**Kick-off: mini redundant power supply**

Our server customers lose a machine whenever its only power supply fails. They need a mini redundant supply: two equal plug-in modules in one fixed cage, in the place of an ordinary PS/2 supply. We plan 10,000 a year. It is a middle-priced product: reliability sells it, but it competes on price.

**Power**
- Either module alone carries 600 W: 12 V at up to 40 A, 5 V and 3.3 V at up to 20 A each, 5 V standby at 3 A.
- Mains 100 to 240 V, ±10%, with a C14 inlet and a switch for each module.
- Rides through a 15 ms mains gap at full load.
- Plugs: one 24-pin board, two 8-pin processor, two 8-pin graphics, three SATA, six peripheral.

**Service**
- A module is changed from the aisle, with the server running and without tools. Releasing it takes 15 N at most.
- A module in place bears 150 N of pull or push.
- A module put in upside down must not reach any contact.
- A failed module or fan shows and sounds; the sound can be silenced from the front.

**Fit**
- Cage section 150 x 86 mm. Measured from its centre, the chassis uses 6-32 screws at ±55 across, ±47.3 up. At ±80 across it uses 6-32 screws at ±31 up and 4 mm clear holes at ±20 up; the right-hand set sits 1 mm higher.
- Flanges within 185 x 110 mm. Depth behind the chassis face 225 mm at most, without cables; 15 mm at most in front, ready for use, without cords.
- 5 kg at most with cables.

**Environment and safety**
- Air enters from the computer at up to 35 °C and leaves toward the aisle, at most 20 K warmer, also with one fan stopped.
- With both modules in, no front opening passes a 6 mm rod.
- IEC 62368-1, with at least 5 mm of creepage from mains to output.

**Design reasoning**

**What one surviving module must do**

The hard case is one module alone giving all 600 W, on 90 V, with 35 °C air. At an assumed 87% efficiency it draws 600 / 0.87 / 90 = 7.7 A and turns 90 W into heat. Less 15 W of standby, that leaves 49 A at 12 V. The mechanical cases are 150 N on a latched module and a module pushed in upside down.

**Two flat modules, one above the other**

Side by side, each module would be about 73 mm wide and 84 mm high, and an upright board about 76 x 139 mm. Stacked, each gets a flat board of 130 x 139 mm, about 70% more area. The tallest part on it is 31.5 mm, so the extra height of the upright layout would be poorly used. I stack them at 42.5 mm pitch.

Each module is 140 mm wide and 40.8 mm high. A 40 mm fan on the 0.76 mm floor takes practically all of that height, so the lid is cut away over the fans. The front then holds, from the left, the inlet, two fans, and the switch with the lamp above it.

**Only 12 V and standby power cross the connector**

If every module made every voltage, each rail would need its own contacts and its own sharing. Instead the modules deliver 12 V and standby, and converters on the backplane, not drawn yet, are to make 5 V, 3.3 V and -12 V. The price is that these converters are not redundant: a fault there stops the server. That stays open: they must be doubled, or the buyer, not yet asked, must agree.

The module's board ends in gold fingers that enter a card-edge socket. Six positions on both faces carry 12 V: 12 contacts x 8 A = 96 A. Five positions carry ground: 80 A.

**A cage that guides, stops and refuses**

The shell is a U of 0.91 mm galvanised steel: right wall, roof and floor. Its open left side lets the divider and partition in; a side cover and a vented rear panel close it. The partition stands beside the modules. It carries the reset switch, whose button shows through the folded front strip and silences the buzzer. The buzzer runs on standby power and sits on the backplane's front face, toward the aisle.

Lanced tabs stop the tray at 167 mm, with the card 7 mm in its socket and 1 mm short of the bottom. A centred 150 N push puts 75 N on each of two tabs. At a 2 mm lever, 75 x 2 / (10 x 0.91² / 6) gives about 110 MPa. Pushed at one side, one tab takes nearly all, about 220 MPa, so wider tabs have to be worked out.

A key lanced from the partition runs in a slot in the module's left wall. An upside-down module has no slot there and stops 28 mm proud, with its card 21 mm short of the socket.

Four 0.76 mm brackets carry the chassis screw pattern.

**A latch that pulling tightens**

A captive thumbscrew also needs no tool, but it can be left loose. I use a leaf of 0.76 mm spring steel 301, riveted inside the module's left wall. Its ramped tooth springs into a window in the partition.

The tooth reaches about 1.6 mm beyond the module's wall. With all the side play against it, it still enters the partition by 0.9 mm. The window loads the tooth outside the leaf's own line, so a pull turns it deeper in. In that worst position about 0.65 mm² of edge carries 150 N, or 230 MPa, so the window's edge may be marked.

A moulded knob on the leaf's tongue moves 3.5 mm. The leaf is 9.4 mm high over most of its length and has a 43.9 mm lever, which gives about 2.3 N/mm: 8 N for the travel and about 4 N of preload.

**A handle on a panel that is mostly hole**

The handle is 5.8 mm steel rod, folded down over one fan. It turns on spring pins in two slotted brass posts. The slot floors stop it at 95°, just past level.

Above the 37.2 mm fan opening only 0.9 mm of panel remains, so the panel can't take the pull alone. The post screws run through the fan's corners to a 1.21 mm steel tie, which is screwed to the lid. If the fan frame gives no help, each ear of the tie sees 75 x 4.5 / (5.5 x 1.21² / 6), or about 250 MPa, at its bend relief. That is close to yield for this forming steel, which guarantees none, so the tie needs thicker sheet or a structural grade.

**Getting 90 W out toward the aisle**

One large fan in the cage couldn't be changed with the server running. Two 40 mm fans in each module leave with it.

At a 15 K rise, 90 W needs 90 / (1.2 x 1000 x 0.015) = 5 l/s. The loaded module's own two fans give 14 l/s in free air; what grilles and parts leave of that isn't worked out yet. Air enters through 5 mm vents in the rear panel and the lid's grille, and passes two windows in the backplane. Wire guards cover the outlets.

The power devices sit on two extruded aluminium T-sections, 109 and 54 mm long, with six fins on the free face. A 120 °C thermostat on each stops an overheated module.

**Mains in a shallow steel box**

The heat sinks end 1.2 mm below the earthed lid, and lead tips hang 3 mm above the floor. Polycarbonate film of 0.5 mm covers both places. The main transformer's core stands 6 mm from the output heat sink, and the board copper, not drawn yet, must follow the same 6 mm rule.

For the mains gap I choose 390 µF at 385 V. Down to 275 V it gives ½ x 390 µF x (385² - 275²) = 14 J. At 600 W and 90% downstream efficiency that lasts 21 ms, or 17 ms with a capacitor 20% low. At that limit 330 µF would last only 14 ms. The can is 35 mm wide and 25 mm high: a 30 mm high one would end 2.2 mm under the lid's film, and its vent needs 3 mm.

**Tools for 10,000 cages and 20,000 modules**

- Sheet parts and the leaf are stamped in progressive dies. Tapped collars, ribs, stops and keys come from the same sheet. This asks for one thickness per piece and reliefs beside the folds; the galvanised parts take an inside radius of 0.8 thickness, the spring leaf one of 4.
- The knob is moulded in PC-ABS and needs draft and even walls.
- The handle is bent, milled, drilled and painted. Posts are turned, slotted and nickel plated.
- Guards are formed from 1.3 mm wire, welded and nickel plated.
- Heat sinks are extruded, sawn, drilled and tapped. Films are die-cut. Boards are etched and soldered.
- Fans, inlets, switches, sockets, buzzers, power parts, plugs and fasteners are bought.

**Closing it up in order**

1. Screw the power devices to the heat sinks, then solder them and the other parts to the board.
2. Fit standoffs, leaf and knob to the tray, then inlet, switch and lamp.
3. Add fans, guards and handle, then the lower film, tie and mains sleeve. Screw in the board and close the lid.
4. Screw the top, bottom and right brackets to the shell and the left one to the side cover, all from inside. The top and bottom screws are reached through driver holes in the opposite face.
5. Slide in the divider, then the partition. Add the rear panel with backplane and harness, then the side cover.
6. Push in both modules.

**Check against the memo**

- Volume: tooling suits 10,000 a year. Price: not costed.
- 600 W, and the 12 V and standby currents: to be tested. The 12 V choke is rated 50 A, the standby transformer 3.5 A.
- 5 V and 3.3 V at 20 A each: missed. The converters' circuit, chokes, cooling and room on the backplane have to be worked out.
- Mains range: to be tested. Inlet, switch and fuse are rated 10 A against 7.7 A; the filter choke, at 8 A, has the least room.
- 15 ms gap: to be tested. With the capacitor at its lower limit, 312 µF, I calculate 17 ms. If the gap starts in a dip of the ripple, about 9 V down, ½ x 312 µF x (376² - 275²) = 10.3 J lasts 15 ms at 667 W, with hardly any room. Ageing uses that up, so it takes a larger capacitor or a cut-off below 275 V.
- Plugs: met, 1 + 2 + 2 + 3 + 6 as listed, with a floppy and a signal plug added.
- Change without tools: met. Changing under load: to be tested, once a device keeps a shorted module off the common 12 V; none is in the model yet.
- Release force: about 12 N calculated, to be tested.
- 150 N: to be tested, at the latch window, the stops and the tie.
- Upside-down module: met, 21 mm short. The key takes the push on edge: at 150 N it sees 150 x 2 / (0.91 x 6² / 6), or about 55 MPa.
- Lamp and silencing button: provided, to be tested. Alarm sound: to be tested for loudness over the fans. The buzzer's 85 dB at 0.1 m makes 85 - 20 = 65 dB at 1 m in free air. Four fans at an assumed 45 dB each make 45 + 6 = 51 dB, which leaves 14 dB for what the modules in front of it swallow.
- Section and screw pattern: met, 150 x 86 mm, with holes at ±55 / ±47.3 and ±80 / ±31 and ±20 mm, the right-hand set 1 mm higher. Flanges: met, 167.4 x 100 mm.
- Depth: met, 201 mm with the grommet. In front: met, 13.2 mm with the handle folded.
- Mass: about 4.1 kg estimated, to be weighed.
- Air rise: to be tested. With one fan stopped I estimate 4 l/s, which gives 19 K at 600 W. Up to 20 K that leaves only 6 W for the converters' heat, so stronger fans have to be considered.
- Front openings: met. The guard's rings leave 4.2 mm between them, the fan's hub closes the middle, and the widest open hole is 4.8 mm.
- Creepage: missed so far. The main transformer's core stands 6 mm from the output heat sink, but the boards' copper has to be laid out to the same distance and then measured. IEC 62368-1: to be tested.

Three weak spots remain. At 90 V and 600 W the primary heat sink may reach 110 °C, close to its thermostat, and the bulk capacitor's ripple is high: sink size and ripple rating must be settled before release. With one module out, two fans do all the work and the open bay has no flap, so that state needs its own heat test.

design.py (build123d, millimetres) builds the pieces and their assembly, and ends with product, the parts list, where each made piece names the folder of its shop programs. Its other words: bodies: what moves as one, the first standing still; joins: how the copies of a body hold; joints: a tree, each at 0 in the pose drawn; cables: drawn only; order: each copy with the way it comes from, and how far; show: about six seconds of the product at work; stands: false if it is held, hung or bolted down; mounted: what a wall, door or bench holds; part_of: the larger machine; yearly: how many are made in a year; spec: the ratings, loads, sizes and flows of such a product; tools: tool points with their payload. Part 1 of 2:

FILE: design.py
"""600 W 1+1 redundant power supply: two hot-swap modules in a PS/2 cage."""
from math import asin, atan, cos, degrees, radians, sin, tan

from build123d import *


X, Y, Z = Vector(1, 0, 0), Vector(0, 1, 0), Vector(0, 0, 1)
UP = (Align.CENTER, Align.CENTER, Align.MIN)
DOWN = (Align.CENTER, Align.CENTER, Align.MAX)
CUT = Mode.SUBTRACT

# ---- Sheet metal, and the forms that the dies press into it
THICK, THIN = 0.91, 0.76  # cage; modules and brackets
BEND, RELIEF = 0.8, 1  # inside radius in thicknesses; width of a bend relief
COLLAR = {"form": "extrude", "tap": 3, "h": 0.8}  # three threads
CHASSIS_COLLAR = {"form": "extrude", "tap": 3.5, "pitch": 0.794, "h": 0.8}  # 6-32 UNC chassis screw
COUNTERSINK = {"form": "countersink", "d": 4.8, "hole": 3.7}
RIB = {"form": "emboss", "l": 120, "w": 4, "r": 1.5, "h": 1.2}  # holds a module down in its bay
STOP = {"form": "lance", "w": 10, "l": 4, "rise": 90}  # ends a module's way in
KEY = {"form": "lance", "w": 6, "l": 4, "rise": 90}  # bars a module that is upside down
BRIDGE = {"form": "bridge", "l": 12, "w": 3, "h": 2}  # anchors a cable tie
LEAF_PAD = {"form": "emboss", "l": 13, "w": 4.6, "r": 1.5, "h": 1.8}  # hides the rivets' heads

# ---- Cage: x from its middle, y from its front, z from the brackets' lower edge
CAGE_W, CAGE_H, CAGE_D = 150, 86, 199  # PS/2 section
FLANGE_UP = 7  # top and bottom brackets
MID = FLANGE_UP + CAGE_H / 2
WALL, FLOOR, ROOF = CAGE_W / 2 - THICK, FLANGE_UP + THICK, FLANGE_UP + CAGE_H - THICK  # inner faces
MODULE_W, MODULE_H, TRAY_D, MODULE_D = 140, 40.8, 167, 175  # depths
PITCH, PLAY = 42.5, 0.35
BAYS = [Vector(WALL - PLAY - MODULE_W, 0, FLOOR + k * PITCH) for k in (0, 1)]
BAY_LEFT = BAYS[0].X - PLAY
PARTITION_D, TAB_W, TAB_L, TAB_SCREW = 176, 14, 7.3, 4.6
PARTITION_TABS, COVER_TABS = (30, 150), (50, 172)
DIVIDER_Y, DIVIDER_TABS = (1, 166), (19, 90, 150)  # the upper bay's floor, from its mouth on
KEY_Y, KEY_Z, KEY_SLOT = 142, 15, 2.6  # the key runs in a slot in the module's left wall
RIB_X, RIB_Y = (-40, 48), 98
REAR_LIP, REAR_SCREWS = 10, (-50, 50)
VENT, VENT_PITCH = 5, 6.4
STRIP_X, STRIP_HOLE, STRIP_Z = -70.8, 4.8, 10.5  # reset button above the middle, open hole below it
RESET_SCREWS = (9, 16)
FOOT, FOOT_SCREW = 18, 11  # brackets' feet
RAIL_W, RAIL_HOLES = 146, (110, 94.6)
RAIL_SCREWS, DRIVER_HOLE = (-50, -5, 40), 6.5  # each is turned through a hole in the opposite face
SIDE_H, SIDE_OUT, SIDE_HOLES, SIDE_SCREWS = 84, 8.7, 160, 25.5
SIDE_TAPPED, SIDE_PLAIN, SIDE_HOLE = 31, 20, 4  # from the middle
EAR_H, EAR_Z, EAR_RISE = 26, 21.7, 1

# ---- Module: from its front lower left corner
LID_TOP, CAP_D, CAP_W = MODULE_H - THIN, 10.5, (34, 23)  # the panel's two lips cap the lid
PANEL_H, PANEL_NOTCH = MODULE_H - 0.5, (1, 1.5)  # its lower corners clear the shell's bend; notched instead of rounded
SILL_W, SILL_H = 66, 4.6  # shuts the gap under the mains end of the board
FAN_X, FAN_S, FAN_D, FAN_P, FAN_HUB = (55, 96), 40, 20, 32, 22  # 40 mm fan
FAN_HOLE, FAN_SCREW = 3.5, 4
FAN_BORE = 37.2  # one thickness clear of the fold
FAN_Z = THIN + FAN_S / 2
FAN_HOLES = [(x + u * FAN_P / 2, FAN_Z + v * FAN_P / 2) for x in FAN_X for v in (1, -1) for u in (-1, 1)]
POSTS, FAN_SCREWS = FAN_HOLES[:2], FAN_HOLES[2:]
INLET, INLET_CUT = (12.1, 17.9), (20, 27.5)  # IEC 60320 C14, snap-in
SWITCH, SWITCH_CUT, SWITCH_TILT = (129.5, 15.5), (6.8, 19.2), 14
LAMP, LAMP_HOLE = (SWITCH[0], 31.6), 6.5
WIRE, RINGS, LOOP_R, LOOP_SWEEP = 1.3, (28.5, 17.5), 3, 295  # finger guard
ROD, HANDLE_L, HANDLE_R, TANG, TANG_R, SHOULDER = 5.8, 29.7, 8, 2.8, 3, 4
POST_D, POST_CHAMFER, POST_SLOT, PIVOT, PIN = 6.35, 0.4, 3, 9, 2  # the pivot lies above the post's seat
SPIGOT, SPIGOT_H, PIN_SPRING = 4.6, WIRE, 0.06  # the spring pin grips the tang
POST_H, SLOT_FLOOR, POST_THREAD, POST_DRILL = PIVOT + ROD / 2, PIVOT - ROD / 2 - 0.25, 3.7, 4.5
HANDLE_SWING = [-degrees(atan((PIVOT - SLOT_FLOOR - ROD / 2) / (POST_D / 2))), 45 + degrees(asin((PIVOT - SLOT_FLOOR) / (ROD / 2 ** 0.5)))]
TIE_T, TIE_Z, TIE_LIP, TIE_SCREWS, TIE_ARCH = 1.21, 31, (23, 10), (-7, 7), 30  # leads the handle's pull into the lid
LEAF_Z, LEAF_STEP, LEAF_ROOT, LEAF_END, LEAF_R = (25, 32, 34.4), 17, 42, 58, 4 * THIN  # it steps up over the inlet
LEAF_LEAN, LEAF_PRELOAD, RIVET_Y, RIVET_Z, RIVET_HOLE = 2, 2, (47, 54), 29.7, 2.1
TOOTH_Y, TOOTH_FOLD, TOOTH_L, TOOTH_LAND, TOOTH_PLAY = (10.5, 18), 55, 2.2, 1.5, 0.6
TONGUE, TONGUE_Z, KNOB_SEAT, LATCH_TRAVEL = (4.8, 11.7), 38.9, 43.9, 3.5
TIP_W, TIP_L, BARB = 4.5, 2.7, 0.25  # the tongue's end in the knob
KNOB_W, KNOB_H, KNOB_D = 9.4, 6.2, (3.4, 4.8)
LEAF_X = THIN + LEAF_PAD["h"] + THIN / 2
BLADE = Pos(LEAF_X, LEAF_ROOT) * Rot(Z=-LEAF_LEAN)  # the leaf's free part leans toward the wall
SLOT_X = [(BLADE * Pos(x, -LEAF_ROOT)).position.X + more for x, more in zip(TONGUE, (0, LATCH_TRAVEL))]
LATCH_SWING = degrees(asin(LATCH_TRAVEL / LEAF_ROOT))
LID_SIDE, LID_SKIRT, LID_REAR = 8, (66, 14), 31.5
LID_SCREWS, LID_SCREW_Z, CAP_SCREWS = (80, 155), 35, (29, 123)
EARTH = (29, 14)
MAINS_WIRE, FAN_WIRE, SLEEVE_WALL, STRAP = 2, 1, 0.5, (2.5, 1)  # the switch's wires pass the fans in a sleeve that is tied to the floor
SLEEVE_X, LANE, SLEEVE_H = (FAN_X[0] - FAN_S / 2, FAN_X[1] + FAN_S / 2), 23.9, 2 * (MAINS_WIRE + SLEEVE_WALL)
SLEEVE_Z = THIN + BRIDGE["h"] + SLEEVE_H / 2

# ---- Boards
PCB, STANDOFF, STANDOFF_D, CLINCH = 1.6, 5, 4.2, 0.09
LINER, LINER_R, LINER_HOLE = 0.5, 2, STANDOFF_D + 0.4
LINER_X, LINER_Y, LID_LINER_Y = (4.5, 135.5), (26.6, 165.5), (31.5, 165)
BOARD_TOP = STANDOFF + PCB
BOARD_X, BOARD_Y, CARD_EDGE = (5, 135), (27, 166), (48, 128)
BOARD_SCREWS = [(x, y) for x in (10, 130) for y in (32, 161)] + [(92, 103)]
SINK_H, SINK_WEB, SINK_W, SINK_CAP = 31.5, 5, 24, 2
FIN, FIN_PITCH, FINS = 1.2, 4.2, 6  # on the face that carries no device
SINKS = {"primary": (41, 33, 109), "secondary": (118, 103, 54)}  # x, y, length
SINK_FACE, SINK_FEET = {"primary": 1, "secondary": -1}, {"primary": (22, 105), "secondary": (10, 48)}
SINK_THREAD, DEVICE_HOLE, PAD = 7, 19.5, 0.3
DEVICE_FOOT, LEAD_SHOULDER = DEVICE_HOLE - 14.8, 4.3  # TO-247: the shoulders of its leads end above the board
DEVICES = {"D1": ("primary", 11), "Q1": ("primary", 31.5), "D2": ("primary", 50), "SW1": ("primary", 65), "Q2": ("primary", 80), "Q3": ("primary", 98.5),
           "Q7": ("secondary", 10), "Q8": ("secondary", 29), "SW2": ("secondary", 45)}
PADDED, THERMOSTATS, THERMOSTAT_TAB = ["Q1", "D2", "Q2", "Q3", "Q7", "Q8"], ["SW1", "SW2"], 1.3
TO247_LEADS = [(2.6, y, 1.2) for y in (-5.45, 0, 5.45)]  # x, y, diameter
BRIDGE_LEADS = [(3, y, 1.2) for y in (-7.62, -2.54, 2.54, 7.62)]
THERMOSTAT_LEADS = [(2.6, y, 0.8) for y in (-2.54, 2.54)]
DEVICE_LEADS = {**dict.fromkeys(PADDED, TO247_LEADS), **dict.fromkeys(THERMOSTATS, THERMOSTAT_LEADS), "D1": BRIDGE_LEADS, "D2": TO247_LEADS[::2]}
HEADER_LEADS = [((k - 4) * 2.54, 0, 0.7) for k in range(9)]
LEADS = {"T1": [(-15, -6, 1.2), (-15, 6, 1.2), *[(15, y, 1.8) for y in (14, 10, 6, -6, -10, -14)]],
         "T2": [*[(-7, y, 0.8) for y in (-8, -3, 3, 8)], (7, -4, 1), (7, 4, 1)],
         "L1": [(x, y, 1.2) for x in (-6, 6) for y in (5, -5)], "L2": [(-5, -5, 1.2), (-5, 5, 1.2)],
         "L3": [*[(x, -6, 2) for x in (4, 8)], *[(x, 6, 2) for x in (-4, -8)]],
         "F1": [(0, 0, 0.8), (6, 0, 0.8)], "C1": [(-5, 0, 1.6), (5, 0, 1.6)], **{c: [(0, 2.5, 0.7), (0, -2.5, 0.7)] for c in ("C2", "C3", "C4")}}
PLACES = {"T1": (112, 79), "T2": (106, 41), "L1": (16, 120), "L2": (70, 43), "L3": (92, 119), "C1": (72, 76),
          "C2": (80, 135), "C3": (90.5, 135), "C4": (101, 135), "F1": (29.5, 147.5)}
CARD_H, HEADER_UP, HEADER_OUT = 26, 4, 1.3
CARDS = {"control": (55, 125, 1, 36), "monitor": (135, 133, -1, 50), "share": (74, 153, 1, 24)}  # x, y, facing, length
MAINS_TABS, FAN_PLUGS, LAMP_PLUG = [(33, 156), (23, 156)], [(121, 31), (130, 41)], (131, 50)
SOCKET_H, SOCKET_D, SOCKET_END = 8, 13, 3
FINGERS = [(k - 7) * 5.08 for k in range(15)]  # on both faces: one of earth, five of ground, six of 12 V, three of signals and standby
SOCKET_LEADS = [(-x, y, 1.2) for x in FINGERS for y in (2.54, -2.54)]
BACKPLANE_Y, BACKPLANE_T, BACKPLANE = TRAY_D + 1 + SOCKET_D, 2, (-73, 66, 82)  # seen from behind: left, right, height
BACKPLANE_SCREWS = [(-68.5, -36), (26, -36), (61.5, -36), (-68.5, 6), (21, -8), (61.5, 36)]
WINDOWS = [(-58, -24.5, 16, -0.5), (-80, 16.5, 16, 50)]  # corners u, v, u, v; the upper one is open to the edges
SOCKET_U = -BAYS[0].X - sum(CARD_EDGE) / 2
SOCKET_V = [bay.Z + STANDOFF + PCB / 2 - MID for bay in BAYS]
GROMMET, GROMMET_HOLE, GROMMET_MOUTH = (58.5, -16), 25, 18  # the harness is laid in from the panel's edge
RESET_PLUG = (52, -37)
BUZZER, BUZZER_D, BUZZER_H, BUZZER_LEADS = (24, 33), 12, 9.5, [(x, 0, 0.6) for x in (-3.8, 3.8)]  # on the face toward the aisle

# ---- Harness
FIELD, WIRE_HOLE = (40.5, 47.5, 54.5, 61.5), 4  # each hole takes eight wires of 18 AWG
RAILS = {"+5V": ("red", [(u, -8) for u in FIELD[:2]]), "+3V3": ("orange", [(u, -8) for u in FIELD[2:]]),
         "GND": ("black", [*[(u, -15) for u in FIELD], (FIELD[3], -22)]), "+12V": ("yellow", [(u, -22) for u in FIELD[:3]])}  # colour, and the holes where it is soldered in
SIGNALS = {net: (colour, [(50 + 3 * k, -29)]) for k, (net, colour) in enumerate(
    {"+5VSB": "purple", "PS_ON": "green", "POWER_OK": "grey", "-12V": "blue", "FAULT": "white"}.items())}
WIRES = RAILS | SIGNALS
HARNESS_LEADS = [(u, v, WIRE_HOLE if net in RAILS else 1.2) for net, (_, holes) in WIRES.items() for u, v in holes]
PLUGS = {"Main": (12, 2, 4.2, 20), "Processor": (4, 2, 4.2, 20), "Graphics": (4, 2, 4.2, 20), "SATA": (5, 1, 3.81, 16),
         "Peripheral": (4, 1, 5.08, 22), "Floppy": (4, 1, 2.5, 14), "Signal": (2, 1, 2.54, 14)}  # columns, rows, pitch, length
BRANCHES = [(list(WIRES)[:-1], [("Main", -44, 255)]), *[(["+12V", "GND"], [("Processor", x, 255)]) for x in (-4, 17)],
            *[(["+12V", "GND"], [("Graphics", x, 255)]) for x in (38, 59)], (list(RAILS), [("SATA", x, 295) for x in (-54, -29, -4)]),
            (["+12V", "GND", "+5V"], [("Peripheral", x, 335) for x in (-60, -36, -12)]),
            (["+12V", "GND", "+5V"], [*[("Peripheral", x, 335) for x in (12, 36, 60)], ("Floppy", 60, 295)]), (["FAULT", "GND"], [("Signal", 25, 295)])]
BUNDLE, TIE_Y = GROMMET_HOLE - 5, CAGE_D - THICK - 5.6


# ---- Tools of the trade
def block(low, high, mode=Mode.ADD):
    with Locations(low):
        Box(*(Vector(high) - Vector(low)), align=Align.MIN, mode=mode)


def bent(plane, t, radius, *line):
    """Section of sheet t thick along a centre line, with that radius inside each bend."""
    with BuildSketch(plane) as section:
        with BuildLine():
            FilletPolyline(*line, radius=radius + t / 2)
        trace(line_width=t)
    return section.sketch


def flange(corner, inward, toward, width, leg, t):
    """Folds a flange at the outer corner of the sheet in hand, with a relief at each end."""
    plane = Plane(corner, inward, inward.cross(toward))
    with Locations(plane):
        Box((BEND + 1.5) * t, t, width + 2 * RELIEF, align=(Align.MIN, Align.MIN, Align.CENTER), mode=CUT)
    extrude(bent(plane, t, BEND * t, (3 * t, t / 2), (t / 2, t / 2), (t / 2, leg)), width / 2, both=True)


def window(corner, inward, toward, width, reach, t):
    """Opens a fold from its middle to reach along the sheet in hand."""
    r = (BEND + 1) * t
    with BuildSketch(Plane(corner, inward, inward.cross(toward))) as opening:
        Polygon((0, 0), (reach, 0), (reach, r), (r, r), align=None)
    extrude(opening.sketch, width / 2, both=True, mode=CUT)


def pierce(plane, points, size, t, r=0):
    """Round or rectangular holes through a sheet that lies under the plane."""
    with BuildSketch(plane) as holes:
        with Locations(*points):
            Circle(size / 2) if isinstance(size, (int, float)) else RectangleRounded(*size, r) if r else Rectangle(*size)
    extrude(holes.sketch, t, dir=-plane.z_dir, mode=CUT)


def forms(form, way, points, along=None):
    """Forms that rise along way from points on the sheet's face."""
    return [(form, Plane(point, x_dir=along, z_dir=way)) for point in points]


def collars(countersinks, depth):
    """The tapped collars that the screws in these countersinks enter."""
    return [(COLLAR, Plane(p.origin - p.z_dir * depth, p.x_dir, -p.z_dir)) for _, p in countersinks]


def press(all_forms, t):
    """Presses the forms into the sheet in hand."""
    for form, plane in all_forms:
        if form["form"] == "emboss":
            with BuildSketch(plane.offset(form["h"])) as top:
                RectangleRounded(form["l"], form["w"], form["r"])
            hump = extrude(top.sketch, -form["h"], taper=-45, mode=Mode.PRIVATE)
            add(hump)
            add(Pos(plane.z_dir * -t) * hump, mode=CUT)
            continue
        if form["form"] == "bridge":
            with BuildSketch(Plane(plane.origin, plane.x_dir, -plane.y_dir)) as arch:
                Trapezoid(form["l"], form["h"], 45, align=(Align.CENTER, Align.MIN))
            hump = extrude(arch.sketch, form["w"] / 2, both=True)
            add(Pos(plane.z_dir * -t) * hump, mode=CUT)
            continue
        with Locations(plane):
            if form["form"] == "extrude":
                Cylinder((form["tap"] + t) / 2, form["h"], align=UP)
                Cylinder(form["tap"] / 2, 2 * (t + form["h"]), mode=CUT)
            elif form["form"] == "countersink":
                CounterSinkHole(form["hole"] / 2, form["d"] / 2, t, 90)
            else:
                w, l = form["w"] / 2, form["l"] / 2
                block((-w, -l, -t), (w, l, 0), CUT)
                block((-w, -l - t / 2, -t / 2), (w, -l + t / 2, 2 * l - t / 2))


def grille(columns, rows, middle):
    """Staggered vent holes."""
    return [(middle[0] + (i - (columns - 1 - j % 2) / 2) * VENT_PITCH, middle[1] + (j - (rows - 1) / 2) * VENT_PITCH * sin(radians(60)))
            for j in range(rows) for i in range(columns - j % 2)]


def front(x, z, out=0):
    return Plane((x, -out, z), X, -Y).location


def behind(u, v, y):
    return Plane((-u, y, MID + v), -X, Y).location


def leads(pins, top=0.5):
    for x, y, d in pins:
        with Locations((x, y, top)):
            Cylinder(d / 2, top + PCB + 1.2, align=DOWN)


def lead_holes(t, *mounted):
    """Holes in the board in hand for each part's place and leads."""
    holes = [((place * Pos(x, y)).position, d) for place, pins in mounted for x, y, d in pins]
    for size in {d for _, d in holes}:
        pierce(Plane.XY.offset(t), [at for at, d in holes if d == size], size + LEAD_PLAY, t)


# ---- Where the screws of the cage and the lid sit
OUTSIDE = [(-Z, FLOOR - THICK), (Z, ROOF + THICK)]
PARTITION_SINKS = [f for way, z in OUTSIDE for f in forms(COUNTERSINK, way, [(BAY_LEFT - TAB_SCREW, y, z) for y in PARTITION_TABS])]
COVER_SINKS = [f for way, z in OUTSIDE for f in forms(COUNTERSINK, way, [(TAB_SCREW - CAGE_W / 2, y, z) for y in COVER_TABS])]
REAR_SINKS = [f for way, z in OUTSIDE for f in forms(COUNTERSINK, way, [(x, CAGE_D - 6, z) for x in REAR_SCREWS])]
BOTTOM_SINKS = forms(COUNTERSINK, Z, [(-x, FOOT_SCREW, FLOOR) for x in RAIL_SCREWS])
TOP_SINKS = forms(COUNTERSINK, -Z, [(x, FOOT_SCREW, ROOF) for x in RAIL_SCREWS])
LEFT_SINKS = forms(COUNTERSINK, X, [(-WALL, FOOT_SCREW, MID + s * SIDE_SCREWS) for s in (-1, 1)])
RIGHT_SINKS = forms(COUNTERSINK, -X, [(WALL, FOOT_SCREW, MID + EAR_RISE + s * SIDE_SCREWS) for s in (-1, 1)])
RESET_SINKS = forms(COUNTERSINK, X, [(BAY_LEFT, y, MID + STRIP_Z) for y in RESET_SCREWS])
LID_SINKS = [*forms(COUNTERSINK, -X, [(0, y, LID_SCREW_Z) for y in LID_SCREWS]), *forms(COUNTERSINK, X, [(MODULE_W, y, LID_SCREW_Z) for y in LID_SCREWS]),
             *forms(COUNTERSINK, Z, [(x, 6, MODULE_H) for x in CAP_SCREWS])]
CAGE_SINKS = {"bottom": BOTTOM_SINKS, "top": TOP_SINKS, "right": RIGHT_SINKS, "left": LEFT_SINKS,
              "partition": PARTITION_SINKS, "rear": REAR_SINKS, "cover": COVER_SINKS}
STOP_Y = TRAY_D + THICK / 2 + STOP["l"] / 2
SHELL_FORMS = [*PARTITION_SINKS, *COVER_SINKS, *REAR_SINKS, *BOTTOM_SINKS, *TOP_SINKS, *RIGHT_SINKS,
               *forms(RIB, -Z, [(x, RIB_Y, ROOF) for x in RIB_X], Y), *forms(STOP, -X, [(WALL, STOP_Y, b.Z + FAN_Z) for b in BAYS], Z)]
PARTITION_FORMS = [*collars(PARTITION_SINKS, 2 * THICK), *RESET_SINKS, *forms(STOP, X, [(BAY_LEFT, STOP_Y, b.Z + FAN_Z) for b in BAYS], -Z),
                   *forms(KEY, X, [(BAY_LEFT, KEY_Y, b.Z + KEY_Z + KEY["l"] / 2) for b in BAYS], Y)]
DIVIDER_FORMS = forms(RIB, -Z, [(x, RIB_Y, BAYS[1].Z - THICK) for x in RIB_X], Y)
COVER_FORMS = [*collars(COVER_SINKS, 2 * THICK), *LEFT_SINKS]
REAR_FORMS = collars(REAR_SINKS, 2 * THICK)
RAIL_FORMS = [*collars(TOP_SINKS, THICK + THIN), *forms(CHASSIS_COLLAR, Y, [(s * RAIL_HOLES[0] / 2, THIN, MID + RAIL_HOLES[1] / 2) for s in (-1, 1)])]
LEFT_FORMS = [*collars(LEFT_SINKS, THICK + THIN), *forms(CHASSIS_COLLAR, Y, [(-SIDE_HOLES / 2, THIN, MID + s * SIDE_TAPPED) for s in (-1, 1)])]
RIGHT_FORMS = [*collars(RIGHT_SINKS, THICK + THIN), *forms(CHASSIS_COLLAR, Y, [(SIDE_HOLES / 2, THIN, MID + EAR_RISE + s * SIDE_TAPPED) for s in (-1, 1)])]
TRAY_FORMS = [*LID_SINKS, *forms(LEAF_PAD, X, [(THIN, sum(RIVET_Y) / 2, RIVET_Z)], Y), *forms(BRIDGE, Z, [(x, LANE, THIN) for x in FAN_X], X)]

TIE_SINKS = forms(COUNTERSINK, Z, [(FAN_X[0] + x, THIN + FAN_D + 5.8, LID_TOP) for x in TIE_SCREWS])
LID_FORMS, TIE_FORMS = collars(LID_SINKS, 2 * THIN) + TIE_SINKS, collars(TIE_SINKS, THIN + TIE_T)
DIVIDER_SLOTS = [(y, BAYS[1].Z - THICK + 0.6) for y in DIVIDER_TABS], (TAB_W + 0.6, 1.2)

# ---- Cage
def make_shell():
    with BuildPart() as shell:
        block((WALL, 0, FLOOR - THICK), (CAGE_W / 2, CAGE_D, ROOF + THICK))
        for way, z in OUTSIDE:
            flange((CAGE_W / 2, CAGE_D / 2, z), -way, -X, CAGE_D, CAGE_W, THICK)
        pierce(Plane.YZ.offset(CAGE_W / 2), *DIVIDER_SLOTS, THICK)
        for face, s in ((FLOOR, 1), (ROOF + THICK, -1)):
            pierce(Plane.XY.offset(face), [(s * x, FOOT_SCREW) for x in RAIL_SCREWS], DRIVER_HOLE, THICK)
        press(SHELL_FORMS, THICK)
    return shell.part


def make_partition():
    with BuildPart() as partition:
        block((BAY_LEFT - THICK, 0, FLOOR), (BAY_LEFT, PARTITION_D, ROOF))
        flange((BAY_LEFT, 0, MID), Y, -X, ROOF - FLOOR, WALL + BAY_LEFT - 0.1, THICK)  # the front strip
        for y in PARTITION_TABS:
            flange((BAY_LEFT, y, FLOOR), Z, -X, TAB_W, TAB_L, THICK)
            flange((BAY_LEFT, y, ROOF), -Z, -X, TAB_W, TAB_L, THICK)
        pierce(Plane.XZ, [(STRIP_X, MID + s * STRIP_Z) for s in (-1, 1)], STRIP_HOLE, THICK)
        for s in (-1, 1):  # reliefs beside the two holes
            window((BAY_LEFT, 0, MID + s * STRIP_Z), Y, -X, 4.4, 2.4, THICK)
        side = Plane.YZ.offset(BAY_LEFT)
        pierce(side, *DIVIDER_SLOTS, THICK)
        pierce(side, [(TOOTH_Y[0] - TOOTH_PLAY + 5, bay.Z + 38) for bay in BAYS], (10, 3.6), THICK)  # latch windows
        press(PARTITION_FORMS, THICK)
    return partition.part


def make_divider():
    top = BAYS[1].Z
    with BuildPart() as divider:
        block((BAY_LEFT + 0.2, DIVIDER_Y[0], top - THICK), (WALL - 0.2, DIVIDER_Y[1], top))
        for y in DIVIDER_TABS:
            block((BAY_LEFT - 2, y - TAB_W / 2, top - THICK), (CAGE_W / 2, y + TAB_W / 2, top))
        press(DIVIDER_FORMS, THICK)
    return divider.part


def make_side_cover():
    with BuildPart() as cover:
        block((-CAGE_W / 2, 0, FLOOR), (-WALL, CAGE_D, ROOF))
        for y in COVER_TABS:
            flange((-CAGE_W / 2, y, FLOOR), Z, X, TAB_W, TAB_L, THICK)
            flange((-CAGE_W / 2, y, ROOF), -Z, X, TAB_W, TAB_L, THICK)
        press(COVER_FORMS, THICK)
    return cover.part


def make_rear_panel():
    face = Plane(behind(0, 0, CAGE_D))
    vents = [p for p in grille(22, 14, (0, 0)) if (Vector(p) - Vector(GROMMET)).length > 17
             and all((Vector(p) - Vector(s)).length > 7 for s in BACKPLANE_SCREWS)]
    with BuildPart() as panel:
        block((0.8 - WALL, CAGE_D - THICK, FLOOR), (WALL - 0.8, CAGE_D, ROOF))
        flange((0, CAGE_D, FLOOR), Z, -Y, 2 * WALL - 1.6, REAR_LIP, THICK)
        flange((0, CAGE_D, ROOF), -Z, -Y, 2 * WALL - 1.6, REAR_LIP, THICK)
        flange((WALL - 0.8, CAGE_D, MID), -X, -Y, 62, REAR_LIP, THICK)  # takes the upper module's push
        press(REAR_FORMS, THICK)
        pierce(face, BACKPLANE_SCREWS, STANDOFF_D, THICK)
        pierce(face, [GROMMET], GROMMET_HOLE, THICK)
        pierce(face, [(WALL, GROMMET[1])], (2 * (WALL - GROMMET[0]), GROMMET_MOUTH), THICK)
        pierce(face, vents, VENT, THICK)
    return panel.part


def make_rail_bracket():
    """The top bracket; turned over, the bottom one."""
    seat = ROOF + THICK
    with BuildPart() as bracket:
        block((-RAIL_W / 2, 0, seat), (RAIL_W / 2, FOOT, seat + THIN))
        flange((0, 0, seat), Y, Z, RAIL_W, FLANGE_UP, THIN)
        fillet(bracket.edges().filter_by(Axis.Y).group_by(Axis.Z)[-1], 1.5)
        pierce(Plane.XY.offset(seat + THIN), [(-x, FOOT_SCREW) for x in RAIL_SCREWS], DRIVER_HOLE, THIN)
        press(RAIL_FORMS, THIN)
    return bracket.part


def make_left_bracket():
    with BuildPart() as bracket:
        block((-CAGE_W / 2 - THIN, 0, MID - SIDE_H / 2), (-CAGE_W / 2, FOOT, MID + SIDE_H / 2))
        flange((-CAGE_W / 2, 0, MID), Y, -X, SIDE_H, SIDE_OUT, THIN)
        fillet(bracket.edges().filter_by(Axis.Y).group_by(Axis.X)[0], 2)
        pierce(Plane.XZ, [(-SIDE_HOLES / 2, MID + s * SIDE_PLAIN) for s in (-1, 1)], SIDE_HOLE, THIN)
        press(LEFT_FORMS, THIN)
    return bracket.part


def make_right_bracket():
    with BuildPart() as bracket:
        block((CAGE_W / 2, 0, MID - SIDE_H / 2), (CAGE_W / 2 + THIN, FOOT, MID + SIDE_H / 2))
        for s in (-1, 1):
            flange((CAGE_W / 2, 0, MID + EAR_RISE + s * EAR_Z), Y, X, EAR_H, SIDE_OUT, THIN)
        fillet(bracket.edges().filter_by(Axis.Y).group_by(Axis.X)[-1], 2)
        pierce(Plane.XZ, [(SIDE_HOLES / 2, MID + EAR_RISE + s * SIDE_PLAIN) for s in (-1, 1)], SIDE_HOLE, THIN)
        press(RIGHT_FORMS, THIN)
    return bracket.part


# ---- Module case
def make_tray():
    start = (BEND + 1) * THIN + RELIEF
    with BuildPart() as tray:
        block((0, 0, 0), (MODULE_W, TRAY_D, THIN))
        flange((MODULE_W / 2, 0, 0), Y, Z, MODULE_W, PANEL_H, THIN)
        for x, inward, lip in zip((0, MODULE_W), (X, -X), CAP_W):
            flange((x, (start + TRAY_D) / 2, 0), inward, Z, TRAY_D - start, LID_TOP - 0.1, THIN)
            flange((x + inward.X * lip / 2, 0, MODULE_H), -Z, Y, lip, CAP_D, THIN)  # with reliefs
            block((x - PANEL_NOTCH[0], 0, 0), (x + PANEL_NOTCH[0], start, PANEL_NOTCH[1]), CUT)
        flange((LINER_X[0] + SILL_W / 2, TRAY_D, 0), -Y, Z, SILL_W, SILL_H, THIN)
        pierce(Plane.YZ.offset(THIN), [(TRAY_D, KEY_Z)], (2 * (TRAY_D - KEY_Y + KEY["w"] / 2 + 1), KEY_SLOT), THIN, r=1)
        pierce(Plane.XZ, [(x, FAN_Z) for x in FAN_X], FAN_BORE, THIN)
        pierce(Plane.XZ, FAN_SCREWS, FAN_SCREW + 0.2, THIN)
        pierce(Plane.XZ, POSTS, 3.2, THIN)
        pierce(Plane.XZ, [INLET], INLET_CUT, THIN, r=1)
        pierce(Plane.XZ, [SWITCH], SWITCH_CUT, THIN)
        pierce(Plane.XZ, [LAMP], LAMP_HOLE, THIN)
        window((sum(SLOT_X) / 2, 0, MODULE_H), -Z, Y, SLOT_X[1] - SLOT_X[0], MODULE_H - TONGUE_Z + THIN / 2 + 0.3, THIN)  # the latch's slot
        for x in FAN_X:  # reliefs keep the fan openings round
            window((x, 0, 0), Y, Z, 8, 2, THIN)
        block((0, TOOTH_Y[0] - 1, LEAF_Z[2] + 1), (THIN, TOOTH_Y[1] + 1, LID_TOP), CUT)  # notch for the tooth
        pierce(Plane.XY.offset(THIN), BOARD_SCREWS, STANDOFF_D, THIN)
        pierce(Plane.XY.offset(THIN), [EARTH], 3, THIN)
        press(TRAY_FORMS, THIN)
        pierce(Plane.YZ.offset(THIN + LEAF_PAD["h"]), [(y, RIVET_Z) for y in RIVET_Y], RIVET_HOLE, THIN)
    return tray.part


def make_lid():
    left, right, end = THIN, MODULE_W - THIN, TRAY_D - (BEND + 1) * THIN - RELIEF
    with BuildPart() as lid:
        block((left, 1.5, LID_TOP - THIN), (right, TRAY_D, LID_TOP))
        flange((MODULE_W / 2, TRAY_D, LID_TOP), -Y, -Z, right - left, LID_REAR, THIN)
        for x, inward, start in zip((left, right), (X, -X), LID_SKIRT):
            flange((x, (start + end) / 2, LID_TOP), inward, -Z, end - start, LID_SIDE, THIN)
        block((FAN_X[0] - FAN_S / 2 - 0.3, 0, 0), (FAN_X[1] + FAN_S / 2 + 0.3, THIN + FAN_D + 0.3, LID_TOP), CUT)
        pierce(Plane.XY.offset(LID_TOP), [(x, THIN + FAN_D) for x, _ in POSTS], (5, 7.6), THIN)  # room for the post screws
        block((0, 0, 0), (20, CAP_D - 0.8, LID_TOP), CUT)  # room for the latch's tongue
        pierce(Plane.XZ.offset(THIN - TRAY_D), [(0, KEY_Z)], (2 * KEY["l"] + 1, KEY_SLOT), THIN, r=1)  # lets the key pass
        press(LID_FORMS, THIN)
        pierce(Plane((0, TRAY_D - THIN, 0), X, -Y), grille(21, 5, (MODULE_W / 2, LID_TOP - LID_REAR / 2 - 0.5))[1:], VENT, THIN)
    return lid.part


def make_film(span, holes=()):  # insulation between the board's parts and the case
    with BuildPart() as film:
        with BuildSketch():
            with Locations((sum(LINER_X) / 2, sum(span) / 2)):
                RectangleRounded(LINER_X[1] - LINER_X[0], span[1] - span[0], LINER_R)
        extrude(amount=LINER)
        if holes:
            pierce(Plane.XY.offset(LINER), holes, LINER_HOLE, LINER)
    return film.part


def make_liner():
    return make_film(LINER_Y, BOARD_SCREWS)


def make_lid_liner():
    return make_film(LID_LINER_Y)


# ---- Latch, handle and guard
def make_latch_leaf():  # spring strip with a tooth that is loaded on edge
    deep, low, high = LEAF_Z
    nose, shelf = 2 - LEAF_ROOT, 6
    first, last = (y - LEAF_ROOT for y in TOOTH_Y)
    corner = (LEAF_R + THIN / 2) * tan(radians(TOOTH_FOLD / 2))
    tooth = BLADE * Pos(0, 0, high + corner) * Rot(Y=-TOOTH_FOLD)
    across = lambda y: Plane(BLADE * Plane.XZ.offset(-y).location)
    with BuildPart() as leaf:
        step = (BLADE * Pos(0, LEAF_STEP - LEAF_ROOT)).position
        extrude(bent(Plane.XY.offset(deep), THIN, LEAF_R, (LEAF_X, LEAF_END), (LEAF_X, LEAF_ROOT), (step.X, step.Y)), high - deep, dir=Z)
        with Locations(BLADE):
            block((-THIN / 2, nose, low), (THIN / 2, last, high))
        tip = (-(corner + TOOTH_L) * sin(radians(TOOTH_FOLD)), high + corner + (corner + TOOTH_L) * cos(radians(TOOTH_FOLD)))
        extrude(bent(across(first), THIN, LEAF_R, (0, low), (0, high + corner), tip), last - first, dir=-across(0).z_dir)
        with BuildSketch(Plane(tooth * Plane.YZ.location)):  # the ramp that the partition pushes aside
            Polygon((last, corner + 0.1), (last, corner + TOOTH_L), (first + TOOTH_LAND, corner + TOOTH_L), align=None)
        extrude(amount=THIN, both=True, mode=CUT)
        extrude(bent(across(nose), THIN, LEAF_R, (0, low), (0, TONGUE_Z), (TONGUE[1], TONGUE_Z)), shelf, dir=-across(0).z_dir)
        with BuildSketch(Plane(BLADE * Pos(sum(TONGUE) / 2, -KNOB_SEAT, TONGUE_Z))):  # its barbs cut into the knob
            half, w = (TONGUE[1] - TONGUE[0]) / 2, TIP_W / 2
            Polygon((0, -TIP_L), (w - 0.2, -TIP_L), (w + BARB, -1.2), (w, -1.2), (w, 0), (half, 0), (half, KNOB_SEAT + nose), (0, KNOB_SEAT + nose), align=None)
            mirror(about=Plane.YZ)
        extrude(amount=THIN / 2, both=True)
        pierce(Plane.YZ.offset(LEAF_X + THIN / 2), [(y, RIVET_Z) for y in RIVET_Y], RIVET_HOLE, THIN)
    return leaf.part


KNOB_DROP = 1.7  # the knob's middle lies this far under the tongue's
KNOB = BLADE * front(sum(TONGUE) / 2, TONGUE_Z - KNOB_DROP, KNOB_SEAT)


def make_latch_knob():
    low, high = KNOB_D
    with BuildPart() as knob:
        with BuildSketch():
            RectangleRounded(KNOB_W, KNOB_H, 0.9)
        extrude(amount=high + 1, taper=1)
        with BuildSketch(Plane.XZ):  # the thumb's hollow rises toward the side that it is pushed to
            with BuildLine():
                ThreePointArc((-KNOB_W / 2, low), (-2, low + 0.3), (1, high))
                Polyline((1, high), (KNOB_W, high), (KNOB_W, 2 * high), (-KNOB_W / 2, 2 * high), (-KNOB_W / 2, low))
            make_face()
        extrude(amount=KNOB_H, both=True, mode=CUT)
        for x, top in ((-3.3, low + 0.6), (-1.7, low + 0.9), (-0.1, low + 1.5)):  # three bowed ribs
            with BuildSketch(Plane.XY.offset(low - 0.5)):
                SlotArc(ThreePointArc((x + 0.4, -2.2), (x, 0), (x + 0.4, 2.2), mode=Mode.PRIVATE), 0.7)
            extrude(amount=top - low + 0.5)
        with Locations((1.6, 0, high), (3.3, 0, high)):  # two straight ones
            Box(0.9, KNOB_H - 1, 0.4, align=UP)
        with Locations((0, KNOB_DROP)):
            Box(TIP_W, THIN, TIP_L + 0.1, align=UP, mode=CUT)  # grips the tongue
        with Locations((0, -0.9)):
            Box(KNOB_W - 2.6, 1.8, low - 1.2, align=UP, mode=CUT)  # cored out
    return knob.part


def handle_path():
    with BuildLine(Plane.XZ) as path:
        FilletPolyline((-FAN_P / 2, ROD / 2), (-FAN_P / 2, -HANDLE_L), (FAN_P / 2, -HANDLE_L), (FAN_P / 2, ROD / 2), radius=HANDLE_R)
    return path.wire()


def wire_form(path, d):
    with BuildPart() as form:
        with BuildSketch(Plane(path @ 0, z_dir=path % 0)):
            Circle(d / 2)
        sweep(path=path)
    return form.part


def make_handle():
    """Hangs from its pivot. One corner of each tang is round; the other stops it just past level."""
    with BuildPart() as handle:
        add(wire_form(handle_path(), ROD))
        with Locations(*[(leg * FAN_P / 2 + s * (TANG + ROD) / 2, 0, -SHOULDER) for leg in (-1, 1) for s in (-1, 1)]):
            Box(ROD, 2 * ROD, 2 * ROD, align=UP, mode=CUT)
        with BuildSketch(Plane.YZ):
            with Locations((ROD / 2 - TANG_R, ROD / 2 - TANG_R)):
                Rectangle(ROD, ROD, align=Align.MIN)
                Circle(TANG_R, mode=CUT)
        extrude(amount=FAN_P, both=True, mode=CUT)
        Cylinder(PIN / 2, 2 * FAN_P, rotation=(0, 90, 0), mode=CUT)
    return handle.part


def make_post():
    """Its spigot stands on the panel, and its shoulder holds the guard's loop down."""
    with BuildPart() as post:
        Cylinder(POST_D / 2, POST_H, align=UP)
        chamfer(post.edges().sort_by(Axis.Z)[-1], POST_CHAMFER)
        Cylinder(SPIGOT / 2, SPIGOT_H, align=DOWN)
        with BuildSketch(Plane.XZ):  # M3 blind hole
            Polygon((0, -SPIGOT_H), (1.5, -SPIGOT_H), (1.5, POST_THREAD), (1.25, POST_THREAD), (1.25, POST_DRILL), (0, POST_DRILL + 0.75), align=None)
        revolve(axis=Axis.Z, mode=CUT)
        with Locations((0, 0, SLOT_FLOOR)):
            Box(POST_SLOT, POST_D, POST_H, align=UP, mode=CUT)
        with Locations((0, 0, PIVOT)):
            Cylinder(PIN / 2, POST_D, rotation=(0, 90, 0), mode=CUT)
    return post.part


def make_handle_tie():
    back = THIN + FAN_D
    with BuildPart() as tie:
        block((POSTS[0][0] - 3.5, back, TIE_Z), (POSTS[1][0] + 3.5, back + TIE_T, LID_TOP - THIN))
        flange((FAN_X[0], back, LID_TOP - THIN), -Z, Y, *TIE_LIP, TIE_T)
        pierce(Plane.XZ.offset(-back), POSTS, 3.2, TIE_T)
        pierce(Plane.XZ.offset(-back), [(FAN_X[0], FAN_Z)], TIE_ARCH, TIE_T)
        press(TIE_FORMS, TIE_T)
    return tie.part


def make_ring(d):
    with BuildPart() as ring:
        with Locations((0, 0, WIRE / 2)):
            Torus(d / 2, WIRE / 2)
    return ring.part


def make_outer_ring():
    return make_ring(RINGS[0])


def make_inner_ring():
    return make_ring(RINGS[1])


def leg_path():
    """A V that lies on the rings, is cranked down to the panel and curls round two screws."""
    low, high, side, hole = WIRE / 2, 1.5 * WIRE - 0.03, FAN_P / 2 - LOOP_R, FAN_P / 2
    with BuildLine() as path:
        half = [(side, hole, low), (side, side, low), (side - 2.2, side - 2.2, high)]
        FilletPolyline(*half, (1.2, 0, high), *[(x, -y, z) for x, y, z in half[::-1]], radius=2)
        for s in (-1, 1):
            with BuildLine(Plane.XY.offset(low)):
                CenterArc((hole, s * hole), LOOP_R, 180, -s * LOOP_SWEEP)
    return path.wire()


def make_guard_leg():
    return wire_form(leg_path(), WIRE)


# ---- Heat sinks and boards
def make_sink(name):
    length = SINKS[name][2]
    with BuildPart() as sink:
        extrude(sink_section(name), length, dir=Y)
        with Locations(*[Pos(0, y, DEVICE_HOLE) * Rot(Y=90) for s, y in DEVICES.values() if s == name]):
            Cylinder(1.5, SINK_WEB, mode=CUT)
        for y in SINK_FEET[name]:
            with BuildSketch(Plane.XZ.offset(-y)):
                Polygon((0, 0), (1.5, 0), (1.5, SINK_THREAD), (1.25, SINK_THREAD), (1.25, SINK_THREAD + 2), (0, SINK_THREAD + 2.75), align=None)
            revolve(axis=Axis((0, y, 0), Z), mode=CUT)
    return sink.part


def sink_section(name):
    with BuildSketch(Plane.XZ) as section:
        Rectangle(SINK_WEB, SINK_H, align=(Align.CENTER, Align.MIN))
        with Locations((0, SINK_H - SINK_CAP / 2)):
            Rectangle(SINK_W, SINK_CAP)
        with Locations(*[(0, DEVICE_HOLE + (1.5 - k) * FIN_PITCH) for k in range(FINS)]):
            Rectangle(SINK_W / 2, FIN, align=(Align.MAX if SINK_FACE[name] > 0 else Align.MIN, Align.CENTER))
        fillet(section.vertices(), 0.5)
    return section.sketch


def make_primary_sink():
    return make_sink("primary")

def make_secondary_sink():
    return make_sink("secondary")


def device_place(ref, off=PAD):
    sink, along = DEVICES[ref]
    (x, y, _), side = SINKS[sink], SINK_FACE[sink]
    return Pos(x + side * (SINK_WEB / 2 + (off if ref in PADDED else 0)), y + along) * Rot(Z=90 - 90 * side)


def card_place(name):
    x, y, facing, _ = CARDS[name]
    return Plane((x, y, 0), Y * facing, X * facing).location

def header_place(name):
    return card_place(name) * Pos(0, 0, PCB + HEADER_OUT) * Rot(X=-90)


# What stands on the main board as a piece of its own: its place, and its leads
MOUNTED = {**{ref: (Pos(*PLACES[ref]), pins) for ref, pins in LEADS.items()},
           **{ref: (device_place(ref), DEVICE_LEADS[ref]) for ref in DEVICES},
           **{f"J{k}": (header_place(name), HEADER_LEADS) for k, name in enumerate(CARDS, 3)}}
SINK_SCREWS = [(x, y + along) for name, (x, y, _) in SINKS.items() for along in SINK_FEET[name]]
LEAD_PLAY = 0.3


def main_outline():
    (x0, x1), (y0, y1), (a, b) = BOARD_X, BOARD_Y, CARD_EDGE
    with BuildSketch() as outline:
        Polygon((x0, y0), (x1, y0), (x1, y1), (b, y1), (b, MODULE_D - 1), (b - 1, MODULE_D), (a + 1, MODULE_D), (a, MODULE_D - 1), (a, y1), (x0, y1), align=None)
        fillet(outline.vertices().filter_by(lambda v: v.Y <= y1), 1)
    return outline.sketch


def make_main_board():
    with BuildPart() as board:
        extrude(main_outline(), PCB)
        tip = board.faces().sort_by(Axis.Y)[-1]
        chamfer(tip.edges().filter_by(Axis.X), 0.5, 0.87, reference=tip)  # 30 degree bevel on the gold fingers
        pierce(Plane.XY.offset(PCB), BOARD_SCREWS + SINK_SCREWS, 3.2, PCB)
        lead_holes(PCB, *MOUNTED.values())
    return board.part


def card_outline(name):
    with BuildSketch() as outline:
        RectangleRounded(CARDS[name][3], CARD_H, 1, align=(Align.CENTER, Align.MIN))
    return outline.sketch


def make_card(name):
    with BuildPart() as card:
        extrude(card_outline(name), PCB)
        lead_holes(PCB, (Pos(0, HEADER_UP), HEADER_LEADS))
    return card.part


def make_control_card():
    return make_card("control")


def make_monitor_card():
    return make_card("monitor")


def make_share_card():
    return make_card("share")


def backplane_outline():
    left, right, height = BACKPLANE
    with BuildSketch() as outline:
        with Locations(((left + right) / 2, 0)):
            RectangleRounded(right - left, height, 1)
        for u0, v0, u1, v1 in WINDOWS:
            with Locations((u0, v0)):
                RectangleRounded(u1 - u0, v1 - v0, 3, align=Align.MIN, mode=CUT)
    return outline.sketch


def make_backplane():
    with BuildPart() as board:
        extrude(backplane_outline(), BACKPLANE_T)
        pierce(Plane.XY.offset(BACKPLANE_T), BACKPLANE_SCREWS, 3.2, BACKPLANE_T)
        lead_holes(BACKPLANE_T, (Pos(), HARNESS_LEADS), (Pos(*BUZZER), BUZZER_LEADS), *[(Pos(SOCKET_U, v), SOCKET_LEADS) for v in SOCKET_V])
    return board.part


# ---- Bought parts on the front
def make_fan_frame():
    """Its corners are solid from flange to flange, so a screw may clamp through them."""
    with BuildPart() as frame:
        with BuildSketch():
            RectangleRounded(FAN_S, FAN_S, 3)
        extrude(amount=-FAN_D)
        chamfer(frame.faces().sort_by(Axis.Z)[-1].edges(), 0.6)
        Cylinder(FAN_BORE / 2, FAN_D, align=DOWN, mode=CUT)
        with GridLocations(FAN_P, FAN_P, 2, 2):
            Cylinder(FAN_HOLE / 2, FAN_D, align=DOWN, mode=CUT)
        with BuildSketch(Plane.XY.offset(-0.2)):
            Circle(FAN_HUB / 2)
            with PolarLocations(14.4, 3, 9):
                Rectangle(12.5, 2.2, rotation=35)  # struts
        extrude(amount=-2.3)
    return frame.part


def make_fan_rotor():
    low, high, tip = 0.5 - FAN_D, -2.9, FAN_BORE / 2 - 0.6
    with BuildPart() as blade:
        for r, lean in ((FAN_HUB / 2 - 0.6, 57), (tip + 2, 40)):
            with BuildSketch(Plane((r, 0, (low + high) / 2), (0, cos(radians(lean)), sin(radians(lean))), X)):
                Rectangle((high - low - 2) / sin(radians(lean)), 0.8)
        loft()
        Cylinder(tip, FAN_D, align=DOWN, mode=Mode.INTERSECT)
    with BuildPart() as rotor:
        with Locations((0, 0, low)):
            Cylinder(FAN_HUB / 2, high - low, align=UP)
        with PolarLocations(0, 7):
            add(blade.part)
    return rotor.part


def make_fan_seal():
    """The foil disc that closes the bearing."""
    with BuildPart() as seal:
        with Locations((0, 0, -0.2)):
            Cylinder(FAN_HUB / 2 - 1, 0.15, align=UP)
    return seal.part


def make_fan_lead():
    with BuildLine(Plane.XY.offset(-0.9)) as path:
        FilletPolyline((-9.2, 6), (-11.3, 8.4), (-16, 8.9), radius=2)
    return wire_form(path.wire(), 1.1)


INLET_PINS = [(2, -7, 12), (2, 7, 12), (-2, 0, 15)]  # IEC 60320 with earth at the left: live below, neutral above; earth is 3 longer
INLET_FLANGE, INLET_DEEP, INLET_BODY = 3, 17, 16


def make_inlet():
    w, h = INLET_CUT
    with BuildPart() as inlet:
        with BuildSketch():
            RectangleRounded(24, 31, 1)
        extrude(amount=INLET_FLANGE)
        fillet(inlet.faces().sort_by(Axis.Z)[-1].edges(), 0.4)
        with BuildSketch():
            RectangleRounded(w - 0.2, h - 0.2, 1.2)
        extrude(amount=-INLET_BODY)
        with BuildSketch(Plane.XY.offset(INLET_FLANGE)) as recess:  # C14 recess, 24.25 x 16.3 and play
            Polygon((8.25, -12.2), (8.25, 12.2), (-3.3, 12.2), (-8.25, 7.25), (-8.25, -7.25), (-3.3, -12.2), align=None)
            fillet(recess.vertices().group_by(Axis.X)[-1], 3)
            fillet(recess.vertices().filter_by(lambda v: v.X < 0), 1.5)
        extrude(amount=-INLET_DEEP, mode=CUT)
        with BuildSketch(Plane.YZ):  # snaps
            Polygon((h / 2 - 0.5, -THIN - 0.05), (h / 2 + 0.6, -THIN - 0.05), (h / 2 - 0.5, -7), align=None)
            mirror(about=Plane.YZ)
        extrude(amount=3, both=True)
        with Locations(*[(x, y) for x, y, _ in INLET_PINS]):
            Box(4, 2, INLET_BODY, align=DOWN, mode=CUT)
    return inlet.part


def make_inlet_pin(length):
    with BuildPart() as pin:
        with Locations((0, 0, -INLET_BODY)):
            Box(4, 2, INLET_BODY + INLET_FLANGE - INLET_DEEP + length, align=UP)
            chamfer(pin.faces().sort_by(Axis.Z)[-1].edges(), 0.5)
            Box(4.8, 0.8, 7, align=DOWN)
    return pin.part


def make_switch_housing():
    w, h = SWITCH_CUT
    with BuildPart() as housing:
        with BuildSketch():
            RectangleRounded(9.5, 21, 0.6)
        extrude(amount=2)
        chamfer(housing.faces().sort_by(Axis.Z)[-1].edges(), 0.3)
        Box(w - 0.2, h - 0.2, 13, align=DOWN)
        with BuildSketch(Plane.YZ):  # snaps
            Polygon((h / 2 - 0.2, -THIN - 0.05), (h / 2 + 0.6, -THIN - 0.05), (h / 2 - 0.2, -8), align=None)
            mirror(about=Plane.YZ)
        extrude(amount=1.5, both=True)
        with BuildSketch(Plane.XY.offset(2)):
            SlotOverall(16, 4.9, rotation=90)
        extrude(amount=-9, mode=CUT)
        Cylinder(0.65, w - 0.8, rotation=(0, 90, 0), mode=CUT)
        with Locations((0, 0, -13), (0, 7, -13)):
            Box(4.8, 0.8, 7, align=DOWN)
    return housing.part


def make_switch_rocker():
    with BuildPart() as level:
        with BuildSketch():
            SlotOverall(15.6, 4.6, rotation=90)
            split(bisect_by=Plane.XZ)
        revolve(axis=Axis.X)
        with Locations((0, 0, 32.8)):
            Cylinder(30, 6, rotation=(0, 90, 0), mode=CUT)
        block((-3, -8, -8), (3, 8, -2), CUT)
        Cylinder(0.6, SWITCH_CUT[0] - 0.9, rotation=(0, 90, 0))
    return Rot(X=SWITCH_TILT) * level.part


def make_lamp_holder():
    with BuildPart() as holder:
        with BuildSketch(Plane.XZ):
            neck = LAMP_HOLE / 2 - 0.05
            Polygon((2.5, 1.2), (3.5, 1.2), (3.85, 0.8), (3.85, 0), (neck, 0), (neck, -THIN - 0.05), (neck + 0.4, -THIN - 0.05), (neck, -3.5), (neck, -6),
                    (2.9, -6), (2.6, -5), (2.9, -5), (2.9, -4), (2.5, -4), align=None)
        revolve(axis=Axis.Z)
        with PolarLocations(0, 2, angular_range=180):  # four fingers snap through the panel and over the lamp's flange
            Box(LAMP_HOLE + 2, 0.8, 7, align=DOWN, mode=CUT)
    return holder.part


def make_lamp():
    with BuildPart() as lamp:
        Cylinder(2.5, 8.6, align=UP)
        fillet(lamp.edges().sort_by(Axis.Z)[-1], 2.45)
        Cylinder(2.9, 1, align=UP)
        with Locations((-1.27, 0), (1.27, 0)):
            Box(0.5, 0.5, 4, align=DOWN)
    return lamp.part


def make_reset_switch():  # screwed on by two brass inserts in its side
    side = BAY_LEFT - THICK - STRIP_X
    with BuildPart() as switch:
        block((side - 6.4, -5, -20), (side, 5, -1.7))
        with Locations((0, 0, -1.7)):
            Cylinder(2.35, 3, align=DOWN, mode=CUT)
        with Locations(*[Pos(side, 0, -y) * Rot(Y=90) for y in RESET_SCREWS]):
            Cylinder(1.5, 5, align=DOWN, mode=CUT)
        with Locations((0, -2.5, -20), (0, 2.5, -20)):
            Box(1.5, 0.4, 4, align=DOWN)
    return switch.part


def make_reset_button():
    with BuildPart() as button:
        with Locations((0, 0, -3.7)):
            Cylinder(STRIP_HOLE / 2 - 0.2, 7, align=UP)
        fillet(button.edges().sort_by(Axis.Z)[-1], 1.2)
    return button.part


# ---- Bought parts inside
def make_device(width, height, thick, pins):
    """A power package that stands with its back on x = 0."""
    with BuildPart() as device:
        block((0, -width / 2, DEVICE_FOOT), (thick, width / 2, DEVICE_FOOT + height))
        with Locations((0, 0, DEVICE_HOLE)):
            Cylinder(1.75, 2 * thick, rotation=(0, 90, 0), mode=CUT)
        with Locations(*[(x, y, DEVICE_FOOT) for x, y, _ in pins]):
            Box(1.3, 2.4, LEAD_SHOULDER, align=DOWN)
        leads(pins)
    return device.part


def make_thermostat():
    """TO-220 outline; its tab is insulated from its contact."""
    foot = DEVICE_HOLE - 13
    with BuildPart() as thermostat:
        block((0, -5.1, foot), (4.5, 5.1, foot + 9))
        block((0, -5.1, foot), (THERMOSTAT_TAB, 5.1, DEVICE_HOLE + 2.8))
        with Locations((0, 0, DEVICE_HOLE)):
            Cylinder(1.75, 3 * THERMOSTAT_TAB, rotation=(0, 90, 0), mode=CUT)
        leads(THERMOSTAT_LEADS, foot)
    return thermostat.part


def make_device_pad():
    with BuildPart() as pad:
        block((0, -9, DEVICE_FOOT - 1.5), (PAD, 9, DEVICE_FOOT + 22.5))
        with Locations((0, 0, DEVICE_HOLE)):
            Cylinder(1.6, 1, rotation=(0, 90, 0), mode=CUT)
    return pad.part


def make_fuse():
    """It stands upright, and its upper lead is bent back down to the board."""
    (_, _, d), (pitch, _, _) = LEADS["F1"]
    with BuildLine(Plane.XZ) as hairpin:
        FilletPolyline((0, 21), (0, 24), (pitch, 24), (pitch, 0), radius=2)
    with BuildPart() as fuse:
        Cylinder(2.7, 21.5, align=UP)
        add(wire_form(hairpin.wire(), d))
        leads(LEADS["F1"], 0)
    return fuse.part


def make_mains_sleeve():
    with BuildPart() as sleeve:
        with BuildSketch(Plane.YZ.offset(SLEEVE_X[0])):
            SlotOverall(SLEEVE_H, MAINS_WIRE + 2 * SLEEVE_WALL, rotation=90)
            SlotOverall(2 * MAINS_WIRE, MAINS_WIRE, rotation=90, mode=CUT)
        extrude(amount=SLEEVE_X[1] - SLEEVE_X[0])
    return sleeve.part


def make_wire_tie():
    """Drawn tight round a bridge of the tray, the sleeve on it, and a fan's leads on top."""
    (wide, thick), w, h = STRAP, BRIDGE["w"], THIN + SLEEVE_H + FAN_WIRE
    with BuildPart() as tie:
        with BuildSketch(Plane.YZ.shift_origin((0, 0, (FAN_WIRE - THIN) / 2))):
            RectangleRounded(w + 2 * thick, h + 2 * thick, thick)
            Rectangle(w, h, mode=CUT)
        extrude(amount=wide / 2, both=True)
        with Locations((0, 0, SLEEVE_H / 2 + FAN_WIRE + thick)):
            Box(4.4, 4.4, 3, align=UP)
    return tie.part
